Hello,

We sell radio-control sets through hobby shops and want to add a ready-to-fly racing quadcopter drone, flown through video goggles. Most buyers will be in their first season, so they will crash it often. We expect to sell 20,000 a year.

It must race in the 250 class: at most 250 mm between diagonally opposite motors, with 5-inch (127 mm) propellers. Shop spares have a 5 mm bore and should fit. Flying mass is at most 600 g, with full thrust at least three times the weight. Design the structure for 5 N of thrust at each rotor. With the propellers off it goes into our bag, 300 by 270 by 130 mm inside.

We want six minutes of flight at a mean draw of 130 W. The set's charger is for 11.1 V lithium polymer packs with an XT60 plug and a JST XH balance plug. The handset works at 2.4 GHz with six channels, the goggles at 5.8 GHz with eight.

The pilot sets the camera by hand from level to at least 20 degrees up, and it must stay there in flight. The flight is recorded on a microSD card that comes out without tools. A broken corner, motor included, must be changed at the field within ten minutes and without soldering. Front and back must be easy to tell apart at dusk. If the radio link is lost, the motors must stop. It is flown outdoors in dry weather.

The maker has moulding, machining and sheet metal shops and an electronics line, and buys castings, rubber, springs, wire forms, printed parts, cut foam, motor parts and radio modules from regular suppliers.

Regards,
Product manager, radio-control sets

# The design

**Where four 127 mm discs fit**

The class fixes the diagonal and the propeller, so the first choice is the rotor rectangle. A square with a 250 mm diagonal has 177 mm sides. Its discs come within 88.4 - 63.5 = 24.9 mm of the centre line. The body has to hold a battery about 34 mm wide between walls, which puts its sides at 22 mm, and a blade would pass them with less than 3 mm to spare. I stretch the rectangle sideways to 187 by 162 mm. The diagonal is 247.4 mm, the gap to the side panels grows to 8 mm, and 35 mm remain between front and rear discs.

**A corner that comes off**

The field repair decides the structure. A one-piece frame has no joints to loosen, but one broken corner scraps it all. So I use a narrow box body with four plug-in arms. Each root goes 15 mm into a socket and is held by two M2.5 bolts from below. The front bolts are reached through holes in the canopy's chin, so no body part comes off first. A rib off each socket's middle admits only its own arm.

Next, where the speed controllers go. One central board would send three motor phases through every joint, and one burnt channel would cost the whole board. With a controller under each motor, the joint carries battery plus, ground, throttle and 5 V, and a new arm brings its own controller. The plug is 5 mm high. With two 1.6 mm walls and 0.3 mm of room, that makes the arm 8.5 mm thick.

At 5 N the moment at the socket's mouth is 5 N × 70.5 mm = 0.35 N m. If the root's end alone resists it, it sees 353 / 15 = 24 N. But the socket leaves 0.15 mm above the arm, and until that closes the two bolts hold it alone, 5 mm from the root's end: 5 × 85.5 / 5 = 86 N. The inserts' hold and the stress beside the arm's windows are still to be worked out, and crashes will be harder. I choose PA6-GF30 for arms and chassis, for its stiffness. Each arm is a moulded shell with a screwed cover, which together make a closed truss with the wires inside. Windows let the downwash through. The foot is unfilled PA6, which gives more before it breaks, and its tray houses the controller.

**Thrust, current and minutes**

Three times 600 g is 17.7 N, or 4.4 N a rotor. The ideal power for that through a 127 mm disc is 4.4^1.5 / √(2 × 1.2 × 0.0127) = 53 W. If a small propeller turns 60 % of its shaft power into thrust, it needs 88 W, which at 17,500 rpm is 48 mN m.

A geared motor would add teeth that strip in a crash. A direct outrunner of 2,280 rpm per volt gives 4.2 mN m per ampere, so 50 mN m at 12 A. At the mass limit that is only 4 % over the need, too little to trust on a guessed 60 %, so a thrust stand must settle it. It is easier at the mass I expect. Two 2 by 5 by 2.5 bearings, 9.8 mm between centres, carry a 2 mm hardened shaft, and a clip under the lower one takes the pull. I buy stators, magnets and bearings. Base, bell, ring and shaft are turned. The bell's stud is M5, left-handed on the clockwise rotors so that drag tightens the nut.

Six minutes at 130 W take 13 Wh. Using 80 % of the pack, a 1.3 Ah pack lasts 60 × 11.1 × 1.3 × 0.8 / 130 = 5.3 minutes and a 1.5 Ah pack 6.1. I take 1.5 Ah at 25C, 105 by 34 by 16 mm and 120 g. It gives 37.5 A lasting, while four motors at 12 A ask for 48 A, so full throttle is for bursts only.

**What the box holds**

A strap under the belly would put the pack where the craft lands. Instead it slides in from the tail, above the electronics, against a bar. A snap-in door with a foam pad closes the bay, and pinching its two legs releases it.

The chassis splits at the level of the arm sockets. Each half then forms its half of every socket in the draw of the mould, and slides are left for the openings in the side walls. Five 2.2 mm screws close it, and a sixth, 2 mm, passes through the power board at the tail.

That board is a spine 189 mm long with four copper layers of 3 oz. It carries the XT60 socket and the four arm headers and makes the 5 V, so the motor current needs no harness in the body. The flight controller sits below it on silicone dampers, on the common 30.5 mm hole pattern. The video transmitter lies over belly vents. The receiver's aerial ends in the nose, ahead of the battery and the copper.

Canopy, side panels and deck are PC-ABS with a 1.4 mm skin, tough and good to look at. At 20,000 sets a year, moulding suits all the shells. The arms need four shell tools and four cover tools. I accept that, because front and rear arms hold different things and their swept outlines make left and right mirror images. One lens and one board outline serve all three lights: white in the front arms, red at the tail.

**Camera and antenna**

A clamp screw would hold the camera firmly but needs a tool at every change. I let it turn on two brass sleeves between rubber washers squeezed from 1.5 to 1.2 mm. The screws tighten on the sleeves and never lock the tilt. A keel under the housing meets the chassis floor at 0 and at 25 degrees. With under 15 g, centred within 24 mm of the pivot, gravity asks for at most 3.5 N mm at rest, and full thrust for up to 3.5 times that, 12 N mm. The washers' friction must be measured against it.

The three-lobed video antenna needs a clear view, so it stands on the roof in a soft TPE sleeve that yields to knocks. Its cap tops out at 115 mm.

**Putting it together**

The recorder goes on the upper chassis and the body's other boards into the lower, then the two are closed. Deck and panels follow, then the canopy from the nose. The arms are built aside with balanced rotors, then plugged in and bolted. The camera drops through the canopy's slot and its two sleeves pin the canopy, which a chin screw also holds. Battery, door and propellers come last. To reach the boards later, the pack is unplugged, and camera, canopy, rear arms and side panels come off first, since each panel surrounds its rear arm. The front arms must come off too before the power board lifts off the boards below it.

**Against the email**

- Class: met on paper, 247.4 mm nominal. The bolt holes' play of 0.2 mm lets an arm swing 0.2 × 80.5 / 13.5 = 1.2 mm at its motor. Rotors 190 mm apart would measure 249.7 mm nominal, but √(190² + 164.4²) = 251.3 mm with that play. So each arm is 1.5 mm shorter, for √(187² + 164.4²) = 249.0 mm at worst, which is to be measured on the first mouldings.
- Spare propellers: bore met, centring to be tested. Hubs 6.5 to 7.3 mm high suit the stud, whose thread starts 6 mm above its seat. A stud of a full 5 mm would leave a bore of exactly 5 mm no clearance, so it is turned to 4.9 mm, thread crests included, which leaves 5 - 4.9 = 0.1 mm. An M5 nut still fits it, and the craft's own propellers have the same 5 mm bore.
- Bag: met, about 263 by under 240 by 115 mm.
- Mass: met on paper. The budget is 502 g, and adding up the pieces gives about 525 g, 23 g over it but 75 g under the 600 g allowed.
- Thrust: to be tested. I expect 4 to 4.5 N a rotor, which is 3.1 to 3.5 times 525 g.
- 5 N on the structure: to be tested, together with crash drops.
- Six minutes: 6.1 by the sum above, to be tested in flight.
- Charger, handset and goggles: plugs, radio bands and the receiver's six channels met; binding to the handset and all eight video channels are to be tested.
- Camera: range met, 0 to 25 degrees; its hold in flight is to be tested.
- Card: to be tested. It sits in a push-push socket, 0.5 mm inside a slot in the right wall that is under 2 mm high, so a fingernail has to do.
- Corner change: no soldering, met; ten minutes, to be timed.
- Lights: colours settled, visibility at dusk to be tested.
- Link loss: the throttle pulses stop and the motors with them, to be tested.
- Outdoors in dry weather: not shown until the controllers' heat in their trays is measured on a hot day. Motors and vents are open, so it is no craft for rain.

Weak spots that stay open:

- A fresh pack could push about 55 A in all, over 13 A an arm, above the controllers' 12 A rating for the first moments. So the flight controller caps the throttle by pack voltage, set on the bench before release so that no arm exceeds 12 A.
- The motor supply has no fuse and the pack no protection board, as on other racers, where a fuse that blows in the air drops the craft. A crash can short an arm's wires, so the manual must have the pilot unplug the pack after every crash and change a cracked arm before connecting it again. That doesn't stop the short itself: each arm's branch on the power board needs a fuse that blows only when that arm is shorted, which isn't in the model yet. The charger and a low-voltage buzzer guard the cells.
- The pack's middle lies 33.5 mm behind the rotor centre. That alone shifts the balance by 120 × 33.5 / 525 = 8 mm, which camera and canopy must win back. The balance of all the pieces has yet to be added up.
- The chin clears the ground by less than 4 mm, so take-off wants a mat or hard ground. Either you agree to that, or the feet need longer legs, for which the bag leaves 130 - 115 = 15 mm.

design.py (build123d, millimetres) builds the pieces and their assembly, and ends with product, the parts list, where each made piece names the folder of its shop programs. Its other words: bodies: what moves as one, the first standing still; joins: how the copies of a body hold; joints: a tree, each at 0 in the pose drawn; holds_by: the pair that keeps a setting, or hand, or load; stops: copies that meet at the end of a range; cables: drawn only; order: each copy with the way it comes from, and how far; show: about six seconds of the product at work; yearly: how many are made in a year; spec: the ratings, loads, sizes and flows of such a product; drives: what moves each axis; balances: it walks, flies, swims or balances; tolerances: datums, sizes and fits that matter, by piece. Part 1 of 3:

FILE: design.py
"""RISE Vusion 250: a moulded 250-class FPV racing quadcopter. Nose toward -y, left side toward +x."""

import math
from functools import cache

from build123d import *


# Outlines are lists of corners (u, v, radius).

# Rotors
ROTOR_X, ROTOR_Y = 93.5, 81  # within the 250 class even with the arms' play
ROTORS = {  # side, end, hand (1 turns anticlockwise from above), blade angle
    "front left": (1, -1, -1, 47),
    "front right": (-1, -1, 1, 129),
    "rear left": (1, 1, 1, 138),
    "rear right": (-1, 1, -1, 66),
}

# Mouldings
WALL, SKIN = 1.6, 1.4
DRAFT, LOW_DRAFT, NOTCH_DRAFT = 1.5, 0.6, 3
PLAY = 0.15
BOSS_D = 4.6
PILOT, PT_PITCH = {2: 1.65, 2.2: 1.8}, {2: 0.89, 2.2: 0.98}  # PT thread-forming screws
CLEAR = {2: 2.3, 2.2: 2.5, 2.5: 2.9}
INSERT_HOLE_D, INSERT_L = {2: 3, 2.5: 3.5}, {2: 2.5, 2.5: 4}  # heat-set inserts: the moulded hole, 0.5 under the knurl that melts into it
PILOT_L, PILOT_PLAY, LEAD_IN = 1, 0.12, 10  # screw bosses that locate one half in the other: length, play, angle of their seat

# Arms, about their motor's axis, x outward
ARM_BOTTOM, SEAM, ARM_TOP = 24, 28, 32.5
ARM_EDGE = 2.4
ARM_FLOOR, ARM_CEILING = ARM_BOTTOM + WALL, ARM_TOP - WALL
TONGUE_X, COLLAR_X = 8, 23
ROOT, MOUTH = TONGUE_X - ROTOR_X, COLLAR_X - ROTOR_X
TONGUE = {-1: (-18, 22.5), 1: (-27, 17)}  # leading and trailing edge of the front and the rear root
ARM_OUTLINE = {
    -1: [(ROOT, -18, 3), (2.5, -18, 24), (24.5, 3, 8), (19.5, 12.5, 5), (MOUTH + 4, 22.5, 30), (ROOT, 22.5, 3)],
    1: [(ROOT, -27, 3), (MOUTH + 4, -27, 30), (3, -17.2, 24), (25, 3.5, 8), (19.5, 12.5, 5), (MOUTH + 4, 17, 30), (ROOT, 17, 3)],
}
ARM_WINDOWS = {
    -1: [[(-58, -10, 2), (-36, -10, 1.2), (-52, 10, 1.5), (-58, 10.5, 2)], [(-42, 9, 1.2), (-27, -9.5, 1.5), (-21.5, -9.5, 2), (-21.5, 7.5, 2)]],
    1: [[(-65, -14, 2), (-52, -13, 2), (-37, 8, 1.2), (-65, 9.5, 2)], [(-44, -11.5, 1.2), (-21.5, -9.5, 2), (-21.5, 6, 2), (-29, 6.5, 2)]],
}
PAD_TOP, PAD_D, PAD_FOOT_D, PAD_UNDER, PAD_RECESS_D = 34.5, 24, 26.2, 31.9, 20.8
BOLT_X, BOLT_SPAN, BOLT_BOSS_D = 13, 27, 6.4
PLUG_L, PLUG_W, PLUG_H, PLUG_Z = 11, 14, 5, (ARM_BOTTOM + ARM_TOP) / 2
PLUG_LUG = (WALL + 0.1, 2, 16.6, 4)  # from the root's end, length, width, height
PLUG_PINS = [(-4.4, 2), (-0.4, 2), (2.9, 0.8), (5.2, 0.8)]  # battery plus, ground, throttle, 5 V: place, diameter
PHASE_HOLE = (-8.6, 3, 5)  # x, length, width
COVER_SCREWS, COVER_BOSS_D = {-1: [(-61.6, -7), (-39.5, 0)], 1: [(-56, 12.7), (-36.9, 2.3)]}, 6.6  # they close the truss into a box
KEY_Y, KEY_L, KEY_W, KEY_H = {-1: -2.5, 1: 5.5}, 6, 1.6, 1.2  # a rib off each socket's middle lets only its own arm in
LOOP_NOTCH = (0, -16.7, 5.4, 7)  # for a rear motor's leads: x, y, width, length
LOOP_Y, LOOP_Z, SHRINK_T, SHRINK_ARC = -15.8, 35.3, 0.3, (8, 65)  # the leads' loop, and the sleeve on it

# Wires: diameters, and the radius of their bends in diameters
LEAD_D, POWER_D, PHASE_D, SIGNAL_D, COAX_D, BEND = 3.2, 1.7, 1.2, 0.7, 1.1, 3.15
PHASE_PITCH = PHASE_D + 0.1

# Lights: x along the lens, y inward from its face
LIGHT_X, LENS_L, LENS_T, LENS_TAB_X, LENS_TAB_H = 60.5, 27, 1.7, 14.9, 4
LED_COUNT, LED_PITCH = 5, 4.6
LIGHT_BOARD_L, LIGHT_BOARD_H, LIGHT_BOARD_T, LIGHT_BOARD_Y = 30.6, 5, 0.8, 3.7
LIGHT_PADS = [(-12.3, 1.05), (-12.3, -1.05)]  # 5 V, ground

# Feet and speed controllers
TRAY_BOTTOM, TRAY_TOP, TRAY_EDGE = 18, ARM_BOTTOM - 0.1, 2.5
TRAY = [(-27, -12, 5), (13.5, -12, 10), (13.5, 12, 10), (-27, 12, 5)]
LEG_X, LEG_TOP, LEG_TIP = -0.8, (9.9, 21.8, 3), (6.5, 15.5, 3)  # thickness, width, corner radius
LEG_BLEND = 1.5
FOOT_SCREWS, FOOT_SCREW_SEAT = [(-17.3, 0), (8.3, 0)], 19.7
FOOT_PEGS = [(x, k * y) for x, y in ((-18, 9.5), (8.8, 7.3)) for k in (1, -1)]  # on the cover, inside the tray's rim
FOOT_VENTS, DRAIN_D = [(-8.6, 0), (-12, 0)], 1.5
ESC_Z, ESC_T = 21.2, 1
ESC_INPUTS = [(-13.4, 7), (-13.4, -7), (-13.4, 0)]  # battery plus, ground, throttle
ESC_PHASES = [(-4.2, -6.2), (-4.2, 0), (-4.2, 6.2)]
COVER_OPENING = [(-15.4, -9.4, 1), (5.6, -9.4, 2), (5.6, 9.4, 2), (-15.4, 9.4, 1)]

# Motor 1806, from the underside of its base
MOTOR_D, BASE_T = 23, 2.5
MOUNT_HOLES = [(8, 45), (6, 135), (8, 225), (6, 315)]  # radius, angle: M2 in pairs 16 and 12 apart
BASE_VENTS, BASE_VENT_R, BASE_VENT_D = 4, 8, 4.6
BASE_NOTCH_R, BASE_NOTCH_W, BASE_NOTCH_H = 9.2, 7.4, 1.8  # between the legs; the rim above keeps the leads off the rotor
TUBE_D, TUBE_TOP, TUBE_BORE, STATOR_SEAT_D = 7, 12.3, 4.2, 8.2
BEARING_BORE, BEARING_D, BEARING_W = 2, 5, 2.5  # MR52ZZ
BEARING_SEAT_D = BEARING_D - 0.01
STATOR_D, STATOR_H, STATOR_Z, TEETH, TOOTH_W, COIL_END = 18, 6, 3.8, 12, 1.3, 1.05
RING_Z, RING_H, RING_BORE, RING_CHAMFER = 2.8, 8.2, 21.2, 0.15
MAGNETS, MAGNET_ARC, MAGNET_H, MAGNET_Z, AIR_GAP, BOND = 14, 21, 6, 3.6, 0.2, 0.02
SPIGOT_Z, SPIGOT_D, RIM_TOP, BELL_BORE = 8.8, RING_BORE + 0.03, 11.7, 19.6
POCKET_ARC, POCKET_TOP = MAGNET_ARC + 0.4, MAGNET_Z + MAGNET_H  # the spigot's teeth space the magnets
SHIM_T, SHIM_D = 0.3, 3.2
BELL_CEILING, CEILING_D = TUBE_TOP + SHIM_T, 11
SEAT_Z, SEAT_D = 14.5, 12.4
BELL_VENTS, BELL_VENT_R, BELL_VENT_W, BELL_VENT_ARC = 4, 8.1, 3, 32
STUD_D, STUD_CREST_D, STUD_PITCH, STUD_THREAD_Z, STUD_TOP = 5, 4.9, 0.8, 20.5, 27  # M5 propeller stud, turned to 4.9 to clear a 5 mm bore
SHAFT_D, SHAFT_PRESS_D, SHAFT_END, SHAFT_TOP = 2, 2.02, -1.9, 19.2  # the shaft is pressed onto its hole's flat floor
SHAFT_DRILL_D, UNREAMED_L, SHAFT_TAPER_L = 1.9, 0.6, 1
CLIP_GROOVE_D, CLIP_GROOVE_W, CLIP_T = 1.5, 0.45, 0.4  # DIN 6799
END_FLOAT = 0.1
CLIP_Z = -SHIM_T - CLIP_GROOVE_W - END_FLOAT
EDGE_BREAK, SHAFT_CHAMFER, SEAT_CHAMFER = 0.3, 0.2, 0.2

# Propeller 5 x 4.5 and its nut
HUB_D, HUB_H, HUB_BORE = 13.8, 7.3, 5
CAMBER, BLADE_NOSE_L, BLADE_SHARES = 0.04, 0.45, (0.015, 0.05, 0.12, 0.3, 0.6, 1)
TRAILING_EDGE, TAPER_L, BLADE_WALL = 0.25, 0.9, 0.85  # the blade keeps the least wall that fills, up to a short taper to its trailing edge
HUB_POCKETS, HUB_POCKET_R, HUB_POCKET_D, HUB_POCKET_H = 6, 4.7, 2, 5.6
BLADE = [  # radius, chord, angle, thickness, height of the chord's middle
    (4.6, 7.5, 38, 2.6, 3.7), (10, 9.5, 38, 2.3, 3.4), (18, 12.6, 34, 1.9, 3.1), (26, 14.8, 30, 1.7, 3), (35, 15.4, 27, 1.5, 3.2),
    (44, 14.8, 22.5, 1.35, 3.7), (52, 13.2, 19.5, 1.25, 4.3), (58, 11.4, 17.5, 1.15, 4.8), (63.3, 9.2, 16, 1.1, 5.3),
]
NUT_D, NUT_H, NUT_LAND, NUT_TIP_R = 9.6, 11.7, 0.8, 1.9
NUT_THREAD_L, NUT_DRILL_D, NUT_DRILL_L = 6.5, 4.2, 7.8
KEY_HOLE_D, KEY_HOLE_Z = 1.5, 9

# Chassis
HALF_W, NOSE_Y, TAIL_Y = 20.3, -100.6, 105.5
PAN_Z, BELLY_Z = ARM_BOTTOM - WALL, 7.5
FLOOR_UNDER = ARM_TOP + PLAY
FLOOR_TOP, WALL_TOP = 34.1, 53.6
CHASSIS = [(-HALF_W, NOSE_Y, 3), (HALF_W, NOSE_Y, 3), (HALF_W, TAIL_Y, 2), (-HALF_W, TAIL_Y, 2)]
BELLY_RIM = [(-20.1, -57, 12), (20.1, -57, 12), (20.1, 80, 6), (-20.1, 80, 6)]
BELLY_SOLE = [(-19.8, -42, 12), (19.8, -42, 12), (19.8, 74, 6), (-19.8, 74, 6)]
BELLY_EDGE = 3.5
CHASSIS_SIDE = [(NOSE_Y, SEAM, 0), (TAIL_Y, SEAM, 0), (TAIL_Y + 0.4, FLOOR_TOP, 0), (127, 50.8, 0), (126.9, WALL_TOP, 0), (6, WALL_TOP, 0), (-10, 51.2, 0),
                (-20, 49.2, 0), (-53, 44.6, 2), (-57, FLOOR_TOP, 0), (NOSE_Y + 0.1, FLOOR_TOP, 0)]
BAY_HALF_W, GUIDE_X, GUIDE_RAMP = 18.4, 17.9, 4  # packs to 35.5 wide go in
GUIDES = [(14.5, 21.5), (54.5, 61.5), (88, 117)]  # from, to
CHASSIS_SCREWS, TAIL_SCREW = [(15.3, 41), (-15.3, -51), (-15.3, 41), (15.3, -51), (0, -94)], (0, 85.7)  # the first two bosses locate the halves
CHASSIS_SCREW_SEAT, WELL_D, WELL_TUBE_D = 25.6, 5, 7.8
CHIN_SCREW, CHIN_SEAT, CHIN_PAD = (0, -63), 5.4, 6.9
PIN_SLOT, PIN_TROUGH, PIN_SLOT_W = (-87.5, -70), (72, 82.5), 13  # under the front and the rear headers' pins
CRADLE, CRADLE_W = (89.7, 101), 16.6  # round the battery socket and its bare legs
PAN_RIBS = [  # under the arm sockets: x from and to, y from and to, depth
    *[(-17.9, 17.9, y - WALL / 2, y + WALL / 2, 4.5) for y in (-98.2, -88.6, -69)],
    *[(side * 8.6, side * 19.4, y - WALL / 2, y + WALL / 2, 4.5) for side in (1, -1) for y in (85.6, 93.6)],
    *[(side * x - WALL / 2, side * x + WALL / 2, *run, 4.4) for side in (1, -1) for x, *run in ((9.6, -98, -47), (16.8, -98, -54.5), (9.6, 74, 94), (19, 73, 94))],
]
BELLY_VENTS, VENT_L, VENT_W = [(x, -32) for x in (-6, 0, 6)], 12, 1.8  # under the video transmitter
FINGER_HOLE_D, BUTTON_D, BUTTON_Z = 8, 3.5, 8.2  # channel and bind buttons, sunk in the belly
AERIAL_X, AERIAL_Z = -6, 27.3  # where the receiver's aerial is gripped in the nose wall
BAR_Y, BAR_T = -21, 2
DECK_TABS, DECK_TAB_L = (62, 104), 8
TOWER_X, TOWER_L, TOWER_TOP, WASHER_SEAT_X = 8.6, 9, 44.6, 9.12
BAY_WINDOWS = [(22, 49.5, 40, 48.8), (66, 104, 41.5, 48.8)]  # from, to, bottom, top
BELLY_WINDOWS = [(13, 25, 13.8, 18.4), (27, 35.5, 13.8, 18.4), (55, 70, 13.8, 18.4)]
CARD_SLOT = (-37.6, -25.4, 36.5, 38.3)
LATCH_WINDOW = (100.4, 104.5, 35.6, 40)
COAX_HOLE, RECORDER_OPENING = (15.3, -24, 5.4, 5.4), (-7, -31, 8, 10)  # x, y, width, length; jack and plug pass them
JACK_AT, JACK_POST_D, JACK_SLIT_W = (-4, -22.4), 6, 1.4  # the antenna is coupled here, through the camera's slot

# Side panels and deck
PANEL_X, PANEL_LIP_X, PANEL_EDGE = 22, 15.5, 2.5
PANEL = [(-11, 6.2, 17), (82, 9.4, 22), (108, 28.2, 60), (135.3, 51.2, 5.5), (125.8, 61.3, 13), (26, 59, 42), (-11.5, 38.5, 22)]
BAY_SCREWS, BELLY_SCREW = [(18, 47.9), (113.4, 50.4)], (49.8, 18.3)
PANEL_SCREWS = {1: BAY_SCREWS, -1: [*BAY_SCREWS, BELLY_SCREW]}
HOOK_Y, HOOK_Z, HOOK_X, HOOK_L = (-11, -8.3), (21.1, 27.7), (16.8, 18.3), 3  # at a panel's nose: its stem, and its toe behind the chassis wall
PANEL_INNER_X, PANEL_LAND, PANEL_SINK_D = PANEL_X - SKIN, 0.9, 4.2
BELLY_PAD_X = 20.2  # the belly's insert lies flush with its wall, and the panel has a boss for it
VENTS = {  # from, to, bottom, top
    1: [(23, 28.5, 40.6, 43), (32.3, 38.7, 42.3, 48.5), (42.3, 48.7, 42.3, 48.5), (67.4, 72.6, 42.3, 48.5), (76, 80.4, 42.3, 48.5),
        (14, 23.5, 14.3, 18), (27.4, 39, 14.3, 18), (55, 63.8, 14.3, 18), (67.3, 72.5, 14.3, 18)],
    -1: [(22.5, 28, 42.3, 44.6), (32.3, 38.7, 42.3, 48.5), (42.3, 48.7, 42.3, 48.5), (67.4, 72.6, 42.3, 48.5), (76, 80.4, 42.3, 48.5), (84, 91.2, 42.3, 48.5),
         (14, 23.5, 14.3, 18), (27.4, 39, 14.3, 18)],
}
SKEW_VENT = (100.8, 45.2, 5.6, -22)  # right panel only: y, z, side, angle
DECK_TOP = WALL_TOP + SKIN
DECK = [(-20.2, 22, 12), (20.2, 22, 12), (20.2, 129, 2), (-20.2, 129, 2)]
DECK_SLOTS, DECK_SLOT_L, DECK_SLOT_W, DECK_SLOT_X = (56, 76, 96), 16, 3, 6.5
DECK_STEP_Y, DECK_STEP_H, DECK_HOLE = 109, 0.6, (-9.4, 122, 3)
LEDGE = (50, 122, 17.6)  # from, to, inner edge

# Canopy: y, half width, bottom, widest line, top
CANOPY = [
    (-130, 4, 30.4, 31.2, 32), (-129, 8.5, 28, 31.2, 33.7), (-126, 13, 24.8, 30.8, 35.3), (-119, 17.5, 20, 30, 37.2), (-110, 20.4, 15.2, 29, 39.2),
    (-100, 21.9, 11.2, 28, 41.3), (-85, 22.15, 7.2, 28, 44.5), (-70, 22.35, 5, 28, 47.7), (-50, 22.6, 3.8, 28, 51.1), (-20, 22.95, 3.3, 28, 55.1),
    (10, 23.3, 2.9, 28, 57.9), (44, 23.7, 2.5, 28, 59.9),
]
CROWN, SHOULDER, SIDE_LEAN, CHIN_FULLNESS = 2, 4.5, 1.5, 0.85
CANOPY_EDGE = [(-46, 34.9), (-31, 44.6), (-11, 51.7), (5, 53.9)]
CHIN_END = [(-53, 21.6), (-47, 2)]
CANOPY_TAIL = [(24, -8), (20.9, 8), (18.6, 19), (15.5, 28), (10, 36), (0, 40.5)]
ACCESS_D = 5.6  # holes in the chin under the front arm bolts
ROOF_RIB = (9.5, -10, 30, 1.4)  # x, from, to, thickness at the tail
CAMERA_SLOT = [(-8.5, -72.2, 4), (8.5, -72.2, 4), (8.5, -13, 8), (-8.5, -13, 8)]
PIVOT_Y, PIVOT_Z, PIVOT_SEAT_X, PIVOT_PAD_X = -47.5, 41.5, 21.9, 20.7
AXLE_D, AXLE_L = 3, 14  # spacer sleeves, screwed tight onto the camera's inserts
FRICTION_D, FRICTION_T = 6, 1.5  # rubber washers, squeezed by a fifth between camera and towers

# Camera, about its pivot: -y along the lens
TILT, TILT_RANGE = 15, (0, 25)
CAMERA_FRONT, CAMERA_BACK, CAMERA_HALF_W, CAMERA_NOSE_HALF_W = -23.7, 9, 8, 5.6
LENS_Z, LENS_D, CAMERA_H, CAMERA_WALL = 7.4, 8, 13.4, 1.2  # M8 lens
SENSOR = (-13, 6, 12.6, 10.4)  # front face, depth, width, height
KEEL_REACH, KEEL_R, KEEL_TAPER = 6.5, 1.5, 10  # the taper leads it in between the washers
CAMERA_PEGS = [(-9, 0.3), (6, 11.2)]

# Antenna
ANTENNA_Y, ANTENNA_SEAT_Z, ANTENNA_LEAN, ANTENNA_TOP = 7, 57, 4, 115  # it leans forward with the canopy's roof
CAP_D, CAP_WALL, CAP_BOTTOM, CAP_SEAM, CAP_BAND_TOP = 37, 1.2, 99.4, 102.6, 106.5
CAP_NECK_D, CAP_NECK_Z = 5.9, 91.5
STALK_D, STALK_BOTTOM, STALK_TAPER_Z, STALK_TOP = 3.9, 53.2, 77, 100.8
JACK_D, JACK_BOTTOM, JACK_TOP, JACK_BORE, JACK_DEPTH = 3.9, 40, 46, 2.4, 3  # MMCX
ELBOW_D, ELBOW_H, UFL_D, UFL_H = 3.6, 4.5, 2, 1.25  # right-angle MMCX plug, and U.FL socket
SHIELD_D, FEED_Z, FEED_PIN_D = 2.2, 103, 0.8
LOBES, LOBE_R, LOBE_WIRE, LOBE_BEND, LOBE_TILT, LOBE_ANGLE = 3, 13.5, 0.8, 1.5, 45, 115
LOBE_DROP, LOBE_START, LOBE_END = 1.5, 0.3, 2.35  # from a lobe's centre to the feed point, and to its ends on the shield and the pin
SLEEVE_TOP, SLEEVE_D, SLEEVE_TOP_D, SLEEVE_FLANGE_D = 67.5, 6.8, 5.8, 10.4
SLEEVE_GROOVE, SLEEVE_WAIST_D, SLEEVE_BORE = (56.35, 57.55), 8.4, 3.5  # all grip by 0.2 or more
SLEEVE_FOOT_D, SLEEVE_FOOT_T = 15, 1.5  # under the roof, against knocks on the cap

# Battery, boards and modules
PACK_L, PACK_W, PACK_H, PAD_T = 105, 34, 16, 1
PACK_Y, PACK_Z = BAR_Y + BAR_T, FLOOR_TOP + PAD_T
FOAM_L, FOAM_W, FOAM_X = 90, 9, 12
GUARD_W, GUARD_L, GUARD_T = 5, 8, 0.25  # film between the pack and the front panel inserts
DOOR_PAD_W, DOOR_PAD_H, DOOR_PAD_T, DOOR_PAD_FITTED = 30, 8, 3, 2.2
DOOR_Y, DOOR_T, DOOR_H, DOOR_RIB = PACK_Y + PACK_L + DOOR_PAD_FITTED, 2, 10, 3
DOOR_HALF_W, DOOR_MIDDLE = GUIDE_X - PLAY, sum(LATCH_WINDOW[2:]) / 2
BARB_Y, BARB_L, BARB_H, BARB_W = LATCH_WINDOW[1] - 0.1, 3.4, 0.8 + PLAY, 3.8
GRIP_X, GRIP_BEND, GRIP_END = 12.8, (106, 114), 126  # pinched together, the door's legs let go
BOARD_T = 1.6
POWER_Z, POWER_NECK = ARM_BOTTOM, 7.7
POWER_BOARD = [(-POWER_NECK, -88.5, 1), (POWER_NECK, -88.5, 1), (POWER_NECK, -49, 2), (10.5, -46, 1), (16.2, -46, 1), (16.2, 36, 1), (10.5, 36, 1), (POWER_NECK, 39, 2),
               (POWER_NECK, 100.2, 0.6), (-POWER_NECK, 100.2, 0.6), (-POWER_NECK, 39, 2), (-10.5, 36, 1), (-16.2, 36, 1), (-16.2, -46, 1), (-10.5, -46, 1), (-POWER_NECK, -49, 2)]
POWER_SCREWS = [(x, y) for x in (12.8, -12.8) for y in (-42, 32)]
HEADER_L, HEADER_PIN_L, HEADER_LEG_X = 7.4, 5, 4.2
XT60_W, XT60_H, XT60_L, XT60_PITCH = 15.5, 8.2, 16, 7.2  # XT60 battery plug; its chamfered side, at +x, is minus
XT60_BODY_L, XT60_REACH, XT60_LEG_D, XT60_TAB = 14.2, 16.35, 2.6, (6.75, 6, 0.6, 1.7)  # XT60PW-M; its tabs' slots: x, y from the legs, width, length
XT60_LEG_Y, XT60_Z = 92, POWER_Z - XT60_H / 2
XT60_Y = XT60_LEG_Y + XT60_REACH
FC_Y, FC_SIZE, FC_HOLES, FC_HOLE_D, FC_BOSS_TOP = 6, 36, 30.5, 3.2, 13  # 30.5 mm control board pattern
DAMPER_D, DAMPER_T = 5.5, 1.2  # as fitted; 1.5 free
FC_Z = FC_BOSS_TOP + DAMPER_T
FC_SCREWS = [(x * FC_HOLES / 2, y * FC_HOLES / 2) for x in (1, -1) for y in (1, -1)]
VTX_Y, VTX_Z, VTX_SIZE, VTX_SCREW_X = -26, FC_BOSS_TOP, (30, 21, 1), 12
VTX_BUTTON_Y, VTX_UFL, VTX_LEAD = 6, (11, 7), (4, 8.2)
RX_Y, RX_Z, RX_SIZE, RX_BUTTON_Y, RX_TAPE_L = 46, BELLY_Z + WALL + PAD_T, (14, 24, 4), 8, 15
RECORDER, RECORDER_Z, RECORDER_T = (-17.5, 10.5, -39.8, -25.6), 35.3, 1
RECORDER_SCREWS, CAMERA_SOCKET = [(8.2, -33.8), (0, -37.4)], (6, -28)
CARD, CARD_GRIP = (15, 11, 1), 0.04  # microSD, and how far its socket's contacts give


def tan(degrees):
    return math.tan(math.radians(degrees))


def polar(radius, degrees):
    return radius * math.cos(math.radians(degrees)), radius * math.sin(math.radians(degrees))


def box_corners(u0, u1, v0, v1, radius=0):
    return [(u0, v0, radius), (u1, v0, radius), (u1, v1, radius), (u0, v1, radius)]


def centred(u, v, width, length, radius=0):
    return box_corners(u - width / 2, u + width / 2, v - length / 2, v + length / 2, radius)


def neighbours(corners):
    """Each corner with its radius, and the unit ways into it and out of it."""
    spots = [Vector(u, v) for u, v, _ in corners]
    return [(p, c[2], (p - a).normalized(), (b - p).normalized()) for c, a, p, b in zip(corners, spots[-1:] + spots, spots, spots[1:] + spots[:1])]


def inset(corners, by):
    """The outline moved inward all round; outward if by is negative."""
    sense = math.copysign(1, sum(a[0] * b[1] - a[1] * b[0] for a, b in zip(corners, corners[1:] + corners[:1])))
    moved = []
    for p, radius, into, out in neighbours(corners):
        q = p + Vector(-into.Y - out.Y, into.X + out.X) * (sense * by / (1 + into.dot(out)))
        bulge = math.copysign(1, into.cross(out).Z * sense)
        moved.append((q.X, q.Y, radius and max(radius - by * bulge, 0.2)))
    return moved


def outline(corners, level=0, plane=Plane.XY):
    """A sketch of the outline, at that level over the plane."""
    with BuildSketch(plane.offset(level)) as sketch:
        with BuildLine():
            ends = []
            for p, radius, into, out in neighbours(corners):
                leg = radius * math.tan(math.acos(into.dot(out)) / 2)
                ends.append((p - into * leg, p + out * leg))
                if radius:
                    TangentArc(*ends[-1], tangent=into)
            for (_, a), (b, _) in zip(ends, ends[1:] + ends[:1]):
                Line(a, b)
        make_face()
    return sketch.sketch.face()


def drafted(corners, start, end, draft=DRAFT, plane=Plane.XY):
    """The two sketches of a drafted block: the outline at start, and what the draft leaves of it at end."""
    shrink = abs(end - start) * tan(draft)
    corners = [(u, v, max(radius, shrink + 0.35)) for u, v, radius in corners]
    return [outline(corners, start, plane), outline(inset(corners, shrink), end, plane)]


def disc(u, v, diameter, level, plane=Plane.XY):
    with BuildSketch(plane.offset(level)) as sketch:
        with Locations((u, v)):
            Circle(diameter / 2)
    return sketch.sketch.face()


def peg(u, v, diameter, start, end, draft=LOW_DRAFT, plane=Plane.XY):
    """A round boss or core pin: that diameter at start, narrowing toward end."""
    narrow = diameter - 2 * abs(end - start) * tan(draft)
    base = Plane(plane.from_local_coords((u, v, start)), plane.x_dir, plane.z_dir * math.copysign(1, end - start))
    if not draft:
        return Solid.make_cylinder(diameter / 2, abs(end - start), base)
    return Solid.make_cone(diameter / 2, narrow / 2, abs(end - start), base)


def pilot_seat(x, y, play=PILOT_PLAY):
    """The tapered seat, under the seam, of a boss of the upper half."""
    return peg(x, y, BOSS_D + play, SEAM - PILOT_L, SEAM, -LEAD_IN)


def turned(points):
    """A sketch of the half section through (radius, z) points, to revolve about z."""
    return outline([(*p, 0)[:3] for p in points], 0, Plane.XZ)


def at_level(shape, level, axis=Axis.Z):
    return shape.edges().filter_by(lambda e: all(abs((e @ t).dot(axis.direction) - level) < 1e-4 for t in (0, 0.4, 1)))


def socket_y(end):
    """The middle of the front (-1) or rear (1) arm sockets."""
    return end * ROTOR_Y + sum(TONGUE[end]) / 2


def bolts(end):
    return [(side * BOLT_X, socket_y(end) + k * BOLT_SPAN / 2) for side in (1, -1) for k in (1, -1)]


# ---------------------------------------------------------------- arms, feet and lights


def arm_bolts(end):
    return [(x - ROTOR_X, y - end * ROTOR_Y) for x, y in bolts(end) if x > 0]


def light_ribs(level):
    """Sketches of the ribs that stop a light board at its ends and from behind."""
    tip, back = LIGHT_BOARD_L / 2 + 0.2, LIGHT_BOARD_Y + LIGHT_BOARD_T + PLAY
    ribs = [box_corners(k * tip, k * (tip + SKIN), WALL / 2, LIGHT_BOARD_Y + 0.6) for k in (1, -1)] + [box_corners(x, x + SKIN, back, back + 2.4) for x in (-9.2, 7.8)]
    return [outline(rib, level) for rib in ribs]


LIGHT_IN_ARM = Location((LIGHT_X - ROTOR_X, TONGUE[-1][0], 0))
LIGHT_IN_TAIL = Location((0, TAIL_Y, 0), (0, 0, 180))
LENS_NOTCH = box_corners(-LENS_L / 2 - 0.35, LENS_L / 2 + 0.35, -1.5, LENS_T + 0.35)


def notch(corners, rim, bottom, place=Location()):
    """An opening in a wall that is open toward the seam."""
    with BuildPart() as opening:
        loft([place * section for section in drafted(corners, rim, bottom, NOTCH_DRAFT)], ruled=True)
    return opening.part


def arm_notches(end, rim, face):
    """Ways for the plug, and for the lens or the rear motor's leads."""
    way = math.copysign(1, face - rim)
    plug = notch(centred(ROOT, sum(TONGUE[end]) / 2, 2 * WALL + 1.6, PLUG_W + 0.5), rim, face - way * WALL)
    if end < 0:
        return [plug, notch(LENS_NOTCH, rim, face + way * 0.5, LIGHT_IN_ARM)]
    return [plug] + [notch(centred(*LOOP_NOTCH), rim, face + 0.5)] * (way > 0)


def arm_room(end, rim, face, wall=WALL):
    """The room inside half a truss, from the seam to that far under its outer face."""
    inner = face - math.copysign(wall, face - rim)
    with BuildPart() as room:
        loft(drafted(inset(ARM_OUTLINE[end], wall), rim, inner), ruled=True)
        fillet(at_level(room.part, inner), ARM_EDGE - wall)
        for window in ARM_WINDOWS[end]:
            loft(drafted(inset(window, -wall), inner, rim), ruled=True, mode=Mode.SUBTRACT)
    return room.part


@cache
def arm_half(end, rim, face):
    """The hollow truss between its rim at the seam and its outer face."""
    with BuildPart() as half:
        loft(drafted(ARM_OUTLINE[end], rim, face), ruled=True)
        fillet(at_level(half.part, face), ARM_EDGE)
        for window in ARM_WINDOWS[end]:
            loft(drafted(window, face, rim), ruled=True, mode=Mode.SUBTRACT)
        flat = half.faces().filter_by(Plane.XY).sort_by_distance((0, 0, face))[0]
        fillet([e for wire in flat.inner_wires() for e in wire.edges()], 1)
        add([arm_room(end, rim, face), *arm_notches(end, rim, face)], mode=Mode.SUBTRACT)
    return half.part


@cache
def arm(end):
    """The upper shell of a left arm."""
    middle, rim = sum(TONGUE[end]) / 2, SEAM
    with BuildPart() as shell:
        add(arm_half(end, rim, ARM_TOP))

        # Motor pad, slotted for M2 screws 12 and 16 apart
        with BuildSketch(Plane.XZ):
            with BuildLine():
                flare = RadiusArc((PAD_D / 2, PAD_TOP), (PAD_FOOT_D / 2, ARM_TOP - 0.1), -4)
                Polyline(flare @ 1, (PAD_FOOT_D / 2 + 0.04, ARM_CEILING), (0, ARM_CEILING), (0, PAD_TOP), flare @ 0)
            make_face()
        revolve()
        add(peg(0, 0, PAD_RECESS_D, ARM_CEILING, PAD_UNDER, 5), mode=Mode.SUBTRACT)
        with BuildSketch(Plane.XY.offset(PAD_UNDER)):
            Circle(3)
            with PolarLocations(7, 4, 45):
                SlotCenterToCenter(2, 2.2)
            if end < 0:
                with Locations((PHASE_HOLE[0], 0)):
                    RectangleRounded(*PHASE_HOLE[1:], 1)
        extrude(amount=PAD_TOP - PAD_UNDER, mode=Mode.SUBTRACT)

        # Bosses for the arm bolts' inserts and the foot screws
        add([peg(x, y, BOLT_BOSS_D, ARM_CEILING + 0.5, ARM_FLOOR) for x, y in arm_bolts(end)])
        extrude([outline(box_corners(ROOT + WALL / 2, x, y - 2.3, y + 2.3), rim) for x, y in arm_bolts(end)], ARM_CEILING - rim, dir=(0, 0, 1))
        add([peg(x, y, INSERT_HOLE_D[2.5], ARM_FLOOR, ARM_CEILING + 0.2, 0) for x, y in arm_bolts(end)], mode=Mode.SUBTRACT)
        add([peg(x, y, BOSS_D, PAD_UNDER, ARM_FLOOR) for x, y in FOOT_SCREWS[1:]] + [peg(*FOOT_SCREWS[0], BOSS_D, ARM_CEILING, ARM_FLOOR)])
        add([peg(x, y, PILOT[2], ARM_FLOOR, ARM_CEILING, 0) for x, y in FOOT_SCREWS], mode=Mode.SUBTRACT)

        # Bosses for the cover's screws
        add([peg(x, y, BOSS_D + 0.08, ARM_CEILING, SEAM - PILOT_L) for x, y in COVER_SCREWS[end]])
        add([peg(x, y, PILOT[2], SEAM - PILOT_L, ARM_CEILING + 0.4, 0) for x, y in COVER_SCREWS[end]], mode=Mode.SUBTRACT)

        # Ribs behind the plug's lugs, and round the light board
        stop = ROOT + PLUG_LUG[0] + PLUG_LUG[1] + 0.1
        for k in (1, -1):
            extrude(outline(box_corners(stop, stop + 1.2, middle + k * (PLUG_W / 2 + 0.1), middle + k * (BOLT_SPAN / 2 - 2.2)), rim), ARM_CEILING - rim, dir=(0, 0, 1))
        if end < 0:
            extrude([LIGHT_IN_ARM * rib for rib in light_ribs(rim)], ARM_CEILING - rim, dir=(0, 0, 1))
    return shell.part


def cover_wells(end):
    return [peg(x, y, 4.1, ARM_BOTTOM, ARM_FLOOR, 3) for x, y in COVER_SCREWS[end]]


@cache
def arm_cover(end):
    """The wire cover under a left arm."""
    with BuildPart() as cover:
        add(arm_half(end, SEAM, ARM_BOTTOM))
        extrude(outline(COVER_OPENING, ARM_BOTTOM), WALL, mode=Mode.SUBTRACT)
        add([peg(x, y, BOSS_D, ARM_BOTTOM, ESC_Z + ESC_T) for x, y in FOOT_SCREWS])
        add([peg(x, y, CLEAR[2], ESC_Z + ESC_T, ARM_FLOOR, 0) for x, y in FOOT_SCREWS], mode=Mode.SUBTRACT)
        add([peg(x, y, CLEAR[2.5], ARM_BOTTOM, ARM_FLOOR, 0) for x, y in arm_bolts(end)], mode=Mode.SUBTRACT)

        # Seats for the shell's bosses with their sunk screws, pegs for the foot, and the slot for the socket's key
        add([peg(x, y, COVER_BOSS_D, ARM_FLOOR, SEAM) for x, y in COVER_SCREWS[end]])
        add(cover_wells(end) + [pilot_seat(x, y) for x, y in COVER_SCREWS[end]], mode=Mode.SUBTRACT)
        add([peg(x, y, CLEAR[2], ARM_FLOOR, SEAM, 0) for x, y in COVER_SCREWS[end]], mode=Mode.SUBTRACT)
        add([peg(x, y, 2.2, ARM_BOTTOM + 0.5, ARM_BOTTOM - 1, LEAD_IN) for x, y in FOOT_PEGS])
        extrude(outline(centred(ROOT, sum(TONGUE[end]) / 2 + KEY_Y[end], 2 * KEY_L + 0.6, KEY_W + 0.4), ARM_BOTTOM), WALL + 0.5, mode=Mode.SUBTRACT)
    return cover.part


def other_side(left):
    with BuildPart() as right:
        add(left)
        mirror(about=Plane.YZ, mode=Mode.REPLACE)
    return right.part


def make_front_left_arm():
    return arm(-1)


def make_front_right_arm():
    return other_side(arm(-1))


def make_rear_left_arm():
    return arm(1)


def make_rear_right_arm():
    return other_side(arm(1))


def make_front_left_arm_cover():
    return arm_cover(-1)


def make_front_right_arm_cover():
    return other_side(arm_cover(-1))


def make_rear_left_arm_cover():
    return arm_cover(1)


def make_rear_right_arm_cover():
    return other_side(arm_cover(1))


def foot_body(wall=0):
    """Tray and leg; with a wall, the room inside them."""
    with BuildPart() as body:
        loft(drafted(inset(TRAY, wall), TRAY_TOP, TRAY_BOTTOM + wall, 3), ruled=True)
        fillet(at_level(body.part, TRAY_BOTTOM + wall), TRAY_EDGE - wall)
        loft([outline(inset(centred(LEG_X, 0, *LEG_TIP), wall), wall), outline(inset(centred(LEG_X, 0, *LEG_TOP), wall), TRAY_BOTTOM + TRAY_EDGE)], ruled=True)
        if not wall:
            fillet(body.edges(Select.NEW), LEG_BLEND)
        fillet(at_level(body.part, wall), 2.2 - wall)
    return body.part


def foot_wells():
    return [peg(x, y, 4.2, TRAY_BOTTOM, FOOT_SCREW_SEAT, 3) for x, y in FOOT_SCREWS]


def make_foot():
    with BuildPart() as foot:
        add(foot_body())
        add(foot_body(SKIN), mode=Mode.SUBTRACT)

        # Posts under the speed controller, with the screws sunk in them
        add([peg(x, y, 6.4, TRAY_BOTTOM + 1, ESC_Z, 5) for x, y in FOOT_SCREWS])
        add(foot_wells(), mode=Mode.SUBTRACT)
        add([peg(x, y, CLEAR[2], TRAY_BOTTOM, ESC_Z, 0) for x, y in FOOT_SCREWS], mode=Mode.SUBTRACT)

        # Vents under the transistors, and the leg's drain
        extrude([outline(centred(x, y, VENT_W, VENT_L, 0.8), TRAY_BOTTOM) for x, y in FOOT_VENTS], SKIN, mode=Mode.SUBTRACT)
        add(peg(LEG_X, 0, DRAIN_D, 0, SKIN, 0), mode=Mode.SUBTRACT)
    return foot.part


def make_light_lens():
    with BuildPart() as lens:
        extrude(outline(box_corners(0, 8, ARM_BOTTOM + 0.1, ARM_TOP, ARM_EDGE), -LENS_L / 2, Plane.YZ), LENS_L)
        split(bisect_by=Plane.XZ.offset(-LENS_T), keep=Keep.TOP)

        # Tabs that lie behind the wall, with posts that bear on the light board
        for k in (1, -1):
            for inner, depth in ((LENS_L / 2 - 1.5, 1), (LENS_L / 2 + 0.2, LIGHT_BOARD_Y - LENS_T - 0.1)):
                tab = box_corners(k * inner, k * LENS_TAB_X, PLUG_Z - LENS_TAB_H / 2, PLUG_Z + LENS_TAB_H / 2)
                extrude(outline(tab, -LENS_T, Plane.XZ), depth, dir=(0, 1, 0))
    return lens.part


def make_arm_plug():
    """Four-pole socket of an arm; x from the root's end."""
    with BuildPart() as plug:
        with Locations((PLUG_L / 2, 0)):
            Box(PLUG_L, PLUG_W, PLUG_H)
        with Locations((PLUG_LUG[0] + PLUG_LUG[1] / 2, 0)):
            Box(*PLUG_LUG[1:])
        add([peg(y, 0, d, 0, HEADER_PIN_L + 0.5, 0, Plane.YZ) for y, d in PLUG_PINS], mode=Mode.SUBTRACT)
        add([peg(y, 0, d + 0.9, 0, 0.8, 30, Plane.YZ) for y, d in PLUG_PINS], mode=Mode.SUBTRACT)
    return plug.part


def make_arm_header():
    """Its mate on the power board; x from the board's middle, z from its top face."""
    pins = PLUG_Z - POWER_Z - BOARD_T
    with BuildPart() as header:
        extrude(outline(box_corners(TONGUE_X - 0.1 - HEADER_L, TONGUE_X - 0.1, -PLUG_W / 2, PLUG_W / 2, 0.5)), pins + PLUG_H / 2)
        add([peg(y, pins, d, TONGUE_X - 1, TONGUE_X + HEADER_PIN_L, 0, Plane.YZ) for y, d in PLUG_PINS])
        chamfer(at_level(header.part, TONGUE_X + HEADER_PIN_L, Axis.X), 0.25)
        add([peg(HEADER_LEG_X, y, d, 0, -BOARD_T - 1, 0) for y, d in PLUG_PINS])
    return header.part


# ---------------------------------------------------------------- motors and propellers


def make_motor_base():
    seat, lead = BEARING_SEAT_D / 2, SEAT_CHAMFER
    with BuildPart() as base:
        revolve(turned([
            (seat + lead, 0), (MOTOR_D / 2 - EDGE_BREAK, 0), (MOTOR_D / 2, EDGE_BREAK), (MOTOR_D / 2, BASE_T), (STATOR_SEAT_D / 2, BASE_T), (STATOR_SEAT_D / 2, STATOR_Z),
            (TUBE_D / 2, STATOR_Z), (TUBE_D / 2, TUBE_TOP - EDGE_BREAK), (TUBE_D / 2 - EDGE_BREAK, TUBE_TOP), (seat + lead, TUBE_TOP), (seat, TUBE_TOP - lead),
            (seat, TUBE_TOP - BEARING_W), (TUBE_BORE / 2, TUBE_TOP - BEARING_W), (TUBE_BORE / 2, BEARING_W), (seat, BEARING_W), (seat, lead)]))
        with BuildSketch():
            with Locations([polar(*hole) for hole in MOUNT_HOLES]):
                Circle(1)
            with PolarLocations(BASE_VENT_R, BASE_VENTS):
                Circle(BASE_VENT_D / 2)
        extrude(amount=BASE_T, mode=Mode.SUBTRACT)
        with BuildSketch():
            with PolarLocations(BASE_NOTCH_R + 3, BASE_VENTS):
                SlotCenterToCenter(6, BASE_NOTCH_W)
        extrude(amount=BASE_NOTCH_H, mode=Mode.SUBTRACT)
    return base.part


@cache
def make_stator():
    with BuildPart() as stator:
        with BuildSketch(Plane.XY.offset(STATOR_Z)):
            Circle(STATOR_D / 2)
            Circle(STATOR_D / 2 - 0.7, mode=Mode.SUBTRACT)
            with PolarLocations(STATOR_D / 2, TEETH, 180 / TEETH):
                Rectangle(2, 1, mode=Mode.SUBTRACT)
            with PolarLocations(6.5, TEETH):
                Rectangle(4.2, TOOTH_W)
            Circle(4.7)
            Circle(TUBE_D / 2 + BOND, mode=Mode.SUBTRACT)
        extrude(amount=STATOR_H)
    return stator.part


def make_winding():
    """Twelve coils of enamelled wire and their links, as one body"""
    middle, height = STATOR_Z + STATOR_H / 2, STATOR_H + 2 * COIL_END
    with BuildPart() as coil:
        loft(drafted(centred(0, middle, 3.7, height, 1.5), 8, 4.9, 12, Plane.YZ), ruled=True)
        extrude(outline(centred(0, middle, TOOTH_W, STATOR_H), 4, Plane.YZ), 5, mode=Mode.SUBTRACT)
    with BuildPart() as winding:
        revolve(turned(box_corners(5.1, 5.8, STATOR_Z - COIL_END + 0.1, STATOR_Z - 0.1)))
        with PolarLocations(0, TEETH):
            add(coil.part)
    return winding.part


def make_bell():
    ring_top, stud, spigot, seat, reamed = RING_Z + RING_H, STUD_CREST_D / 2, SPIGOT_D / 2, SHAFT_D / 2, SHAFT_TOP - UNREAMED_L
    with BuildPart() as pocket:
        revolve(turned(box_corners(BELL_BORE / 2 - 0.1, MOTOR_D / 2, SPIGOT_Z, POCKET_TOP)), revolution_arc=POCKET_ARC)
    with BuildPart() as bell:
        revolve(turned([
            (0, SHAFT_TOP), (SHAFT_DRILL_D / 2, SHAFT_TOP), (SHAFT_DRILL_D / 2, reamed), (seat, reamed), (seat, BELL_CEILING + SEAT_CHAMFER), (seat + SEAT_CHAMFER, BELL_CEILING),
            (CEILING_D / 2, BELL_CEILING), (BELL_BORE / 2, ring_top + 0.3), (BELL_BORE / 2, SPIGOT_Z), (spigot - SEAT_CHAMFER, SPIGOT_Z), (spigot, SPIGOT_Z + SEAT_CHAMFER),
            (spigot, ring_top), (MOTOR_D / 2, ring_top), (MOTOR_D / 2, RIM_TOP), (SEAT_D / 2, SEAT_Z), (stud, SEAT_Z), (stud, STUD_TOP - 0.5), (stud - 0.5, STUD_TOP), (0, STUD_TOP)]))
        with PolarLocations(0, MAGNETS, (MAGNET_ARC - POCKET_ARC) / 2):
            add(pocket.part, mode=Mode.SUBTRACT)
        with BuildSketch(Plane.XY.offset(SPIGOT_Z)):
            for k in range(BELL_VENTS):
                SlotArc(Edge.make_circle(BELL_VENT_R, start_angle=-BELL_VENT_ARC / 2, end_angle=BELL_VENT_ARC / 2), BELL_VENT_W, rotation=360 * k / BELL_VENTS)
        extrude(amount=SEAT_Z - SPIGOT_Z, dir=(0, 0, 1), mode=Mode.SUBTRACT)
    return bell.part


def make_flux_ring():
    with BuildPart() as ring:
        revolve(turned(box_corners(RING_BORE / 2, MOTOR_D / 2, RING_Z, RING_Z + RING_H)))
        chamfer(at_level(ring.part, RING_Z + RING_H), RING_CHAMFER)
    return ring.part


def make_magnet():
    with BuildPart() as magnet:
        revolve(turned(box_corners(STATOR_D / 2 + AIR_GAP, RING_BORE / 2 - BOND, MAGNET_Z, MAGNET_Z + MAGNET_H)), revolution_arc=MAGNET_ARC)
    return magnet.part


def make_motor_shaft():
    r, press, groove = SHAFT_D / 2, SHAFT_PRESS_D / 2, CLIP_GROOVE_D / 2
    with BuildPart() as shaft:
        revolve(turned([
            (0, SHAFT_END), (r - SHAFT_CHAMFER, SHAFT_END), (r, SHAFT_END + SHAFT_CHAMFER), (r, CLIP_Z), (groove, CLIP_Z), (groove, CLIP_Z + CLIP_GROOVE_W), (r, CLIP_Z + CLIP_GROOVE_W),
            (r, BELL_CEILING), (press, BELL_CEILING), (press, SHAFT_TOP - SHAFT_TAPER_L), (press - SHAFT_CHAMFER, SHAFT_TOP), (0, SHAFT_TOP)]))
    return shaft.part


def washer(bore, diameter, height):
    with BuildPart() as ring:
        revolve(turned(box_corners(bore / 2, diameter / 2, 0, height)))
    return ring.part


def make_lead_sleeve():
    """Heat-shrink tube on the bend of a rear motor's leads, about the bend's centre."""
    start, stop = SHRINK_ARC
    with BuildPart() as sleeve:
        with BuildSketch(Plane.XZ.rotated((start, 0, 0))):
            with Locations((0, BEND * PHASE_D)):
                SlotCenterToCenter(2 * PHASE_PITCH, PHASE_D + 2 * SHRINK_T)
                SlotCenterToCenter(2 * PHASE_PITCH, PHASE_D, mode=Mode.SUBTRACT)
        revolve(axis=Axis.X, revolution_arc=stop - start)
    return sleeve.part


def bearing_ring(seat_d, shoulder_d):
    seat, shoulder, middle = seat_d / 2, shoulder_d / 2, BEARING_W / 2
    with BuildPart() as ring:
        revolve(turned([(seat, 0), (shoulder, 0), (shoulder, middle - 0.45), (shoulder + 0.5, middle - 0.2), (shoulder + 0.5, middle + 0.2), (shoulder, middle + 0.45),
                        (shoulder, BEARING_W), (seat, BEARING_W)]))
    return ring.part


def make_bearing_inner():
    return bearing_ring(BEARING_BORE, 3.2)


def make_bearing_outer():
    return bearing_ring(BEARING_D, 3.3)


def make_shim():
    return washer(SHAFT_D + 0.05, SHIM_D, SHIM_T)


def make_clip():
    with BuildPart() as clip:
        add(washer(CLIP_GROOVE_D, 4, CLIP_T))
        extrude(outline([(0, -0.64, 0), (2.2, -0.9, 0), (2.2, 0.9, 0), (0, 0.64, 0)]), CLIP_T, mode=Mode.SUBTRACT)
    return clip.part


def blade_line(station, hand, share, lift=0):
    """A point of a blade section as (y, z): share runs from the leading to the trailing edge, lift is its distance over the camber line."""
    _, chord, angle, _, height = station
    run, rise = polar(chord * (0.5 - share), angle)
    camber = 4 * CAMBER * chord * share * (1 - share)
    return hand * run, height + rise + camber + lift / math.cos(math.radians(angle))


def blade_section(station, hand):
    """One curve round the nose, and the taper from its ends to the trailing edge."""
    radius, chord, _, thickness, _ = station
    body, roots = chord - TAPER_L, [math.sqrt(share) for share in BLADE_SHARES]
    halves = [(BLADE_WALL * math.sqrt(1 - math.exp(-share * body / BLADE_NOSE_L)) + 2.6 * root * (1 - share) * (thickness - BLADE_WALL)) / 2 for share, root in zip(BLADE_SHARES, roots)]
    back, face = ([blade_line(station, hand, share * body / chord, k * half) for share, half in zip(BLADE_SHARES, halves)] for k in (1, -1))
    with BuildSketch(Plane.YZ.offset(radius)) as section:
        with BuildLine():
            add(Edge.make_spline([*back[::-1], blade_line(station, hand, 0), *face], parameters=[-root for root in roots[::-1]] + [0] + roots))
            Polyline(face[-1], *(blade_line(station, hand, 1, k * TRAILING_EDGE / 2) for k in (-1, 1)), back[-1])
        make_face()
    return section.sketch.face()


def hub_pockets():
    return [peg(*polar(HUB_POCKET_R, 360 * k / HUB_POCKETS), HUB_POCKET_D, -1.5, HUB_POCKET_H) for k in range(HUB_POCKETS)]


def propeller(hand):
    with BuildPart() as blade:
        loft([blade_section(station, hand) for station in BLADE])
    with BuildPart() as screw:
        revolve(turned([(0, 0), (HUB_D / 2 - 0.06, 0), (HUB_D / 2, HUB_H / 2), (HUB_D / 2 - 0.06, HUB_H), (0, HUB_H)]))
        with PolarLocations(0, 2):
            add(blade.part)
        add(peg(0, 0, HUB_BORE, 0, HUB_H, 0), mode=Mode.SUBTRACT)
        add(hub_pockets(), mode=Mode.SUBTRACT)
    return screw.part


def make_clockwise_propeller():
    return propeller(-1)


def make_anticlockwise_propeller():
    return propeller(1)


def nut_ogive():
    """The flank's centre, and where the flank runs into the round tip, as (radius, z)."""
    rise, fall = NUT_H - NUT_TIP_R - NUT_LAND, NUT_D / 2 - NUT_TIP_R
    flank = NUT_TIP_R + (rise**2 + fall**2) / (2 * fall)
    centre, share = (NUT_D / 2 - flank, NUT_LAND), flank / (flank - NUT_TIP_R)
    return centre, (centre[0] * (1 - share), NUT_LAND + rise * share)

def make_propeller_nut():
    with BuildPart() as nut:
        with BuildSketch(Plane.XZ):
            with BuildLine():
                flank = TangentArc((NUT_D / 2, NUT_LAND), nut_ogive()[1], tangent=(0, 1))
                tip = TangentArc(flank @ 1, (0, NUT_H), tangent=flank % 1)
                Polyline(tip @ 1, (0, NUT_DRILL_L + NUT_DRILL_D / 2 / tan(70)), (NUT_DRILL_D / 2, NUT_DRILL_L), (NUT_DRILL_D / 2, NUT_THREAD_L), (STUD_D / 2, NUT_THREAD_L),
                         (STUD_D / 2, 0), (NUT_D / 2, 0), flank @ 0)
            make_face()
        revolve()
        add(peg(0, KEY_HOLE_Z, KEY_HOLE_D, -NUT_D / 2, NUT_D / 2, 0, Plane.YZ), mode=Mode.SUBTRACT)
    return nut.part


# ---------------------------------------------------------------- chassis


def socket_section(end, level, margin, radius):
    """Half the section of an arm socket, from the seam up or down to that level."""
    lead, trail = end * ROTOR_Y + TONGUE[end][0] - margin, end * ROTOR_Y + TONGUE[end][1] + margin
    lean = abs(level - SEAM) * tan(NOTCH_DRAFT)
    return outline([(lead, SEAM, 0), (trail, SEAM, 0), (trail - lean, level, radius), (lead + lean, level, radius)], 0, Plane.YZ)


def collar(end, level):
    """Half the rim of both arm sockets at one end."""
    with BuildPart() as bar:
        extrude(socket_section(end, level, PLAY + WALL, ARM_EDGE + SKIN), COLLAR_X, both=True)
        loft(drafted(centred(0, socket_y(end), 2 * COLLAR_X, 60), SEAM, level + math.copysign(1, level - SEAM)), ruled=True, mode=Mode.INTERSECT)
    return bar.part


def socket(end, level):
    with BuildPart() as way:
        extrude(socket_section(end, level, PLAY, ARM_EDGE - 0.4), COLLAR_X + 2, both=True)
        loft(drafted(centred(0, socket_y(end), 2 * COLLAR_X + 3, 60), SEAM, level + math.copysign(1, level - SEAM), NOTCH_DRAFT), ruled=True, mode=Mode.INTERSECT)
    return way.part


def belly(wall=0):
    """The deep part of the lower chassis; with a wall, the room inside it."""
    with BuildPart() as body:
        loft([outline(inset(BELLY_SOLE, wall), BELLY_Z + wall), outline(inset(BELLY_RIM, wall), PAN_Z + 1.3 * wall)], ruled=True)
        fillet(at_level(body.part, BELLY_Z + wall), BELLY_EDGE - wall)
    return body.part


def wall_opening(side, corners, depth=3.2, draft=DRAFT):
    """What a side core takes out of a chassis wall."""
    with BuildPart() as opening:
        loft(drafted(corners, side * (HALF_W + 0.6), side * (HALF_W + 0.6 - depth), draft, Plane.YZ), ruled=True)
    return opening.part


def insert_face(y, z):
    return BELLY_PAD_X if (y, z) == BELLY_SCREW else PANEL_INNER_X


def insert_hole(side, y, z):
    return peg(y, z, INSERT_HOLE_D[2], side * (HALF_W + 0.6), side * (insert_face(y, z) - 3.9), 0, Plane.YZ)


def belly_openings(side):
    return [wall_opening(side, box_corners(*w, 1)) for w in BELLY_WINDOWS[: 3 if side > 0 else 2]] + [insert_hole(side, *BELLY_SCREW)] * (side < 0)


def chassis_wells():
    """What is cored from below: wells for the screw heads, and the hollows of the posts."""
    return [*[peg(x, y, WELL_D + 0.2, BELLY_Z, CHASSIS_SCREW_SEAT) for x, y in CHASSIS_SCREWS],
            *[peg(x, y, WELL_D + 0.6, BELLY_Z, PAN_Z) for x, y in bolts(1) if y < BELLY_SOLE[2][1]],
            *[peg(x, y, 2.4, BELLY_Z, POWER_Z - 8.5) for x, y in POWER_SCREWS]]


def chassis_notches():
    """The slots for the headers' pins and the battery socket, and the notches for the panels' hooks, the aerial and the tail light."""
    slots = [notch(box_corners(-PIN_SLOT_W / 2, PIN_SLOT_W / 2, *run, 1), ARM_BOTTOM, PAN_Z) for run in (PIN_SLOT, PIN_TROUGH)]
    cradle = notch(box_corners(-CRADLE_W / 2, CRADLE_W / 2, CRADLE[0], TAIL_Y + 1.2), ARM_BOTTOM, POWER_Z - XT60_H - PLAY)
    hooks = [notch(box_corners(side * (GUIDE_X - 0.9), side * PANEL_X, HOOK_Y[0] - 0.8, HOOK_Y[1] + HOOK_L + 1.3), SEAM, HOOK_Z[0] - 0.3) for side in (1, -1)]
    aerial = notch(centred(AERIAL_X, NOSE_Y + WALL / 2, COAX_D + 0.1, 2 * WALL), SEAM, AERIAL_Z - COAX_D / 2)
    return [*slots, cradle, *hooks, aerial, notch(LENS_NOTCH, SEAM, ARM_BOTTOM, LIGHT_IN_TAIL)]
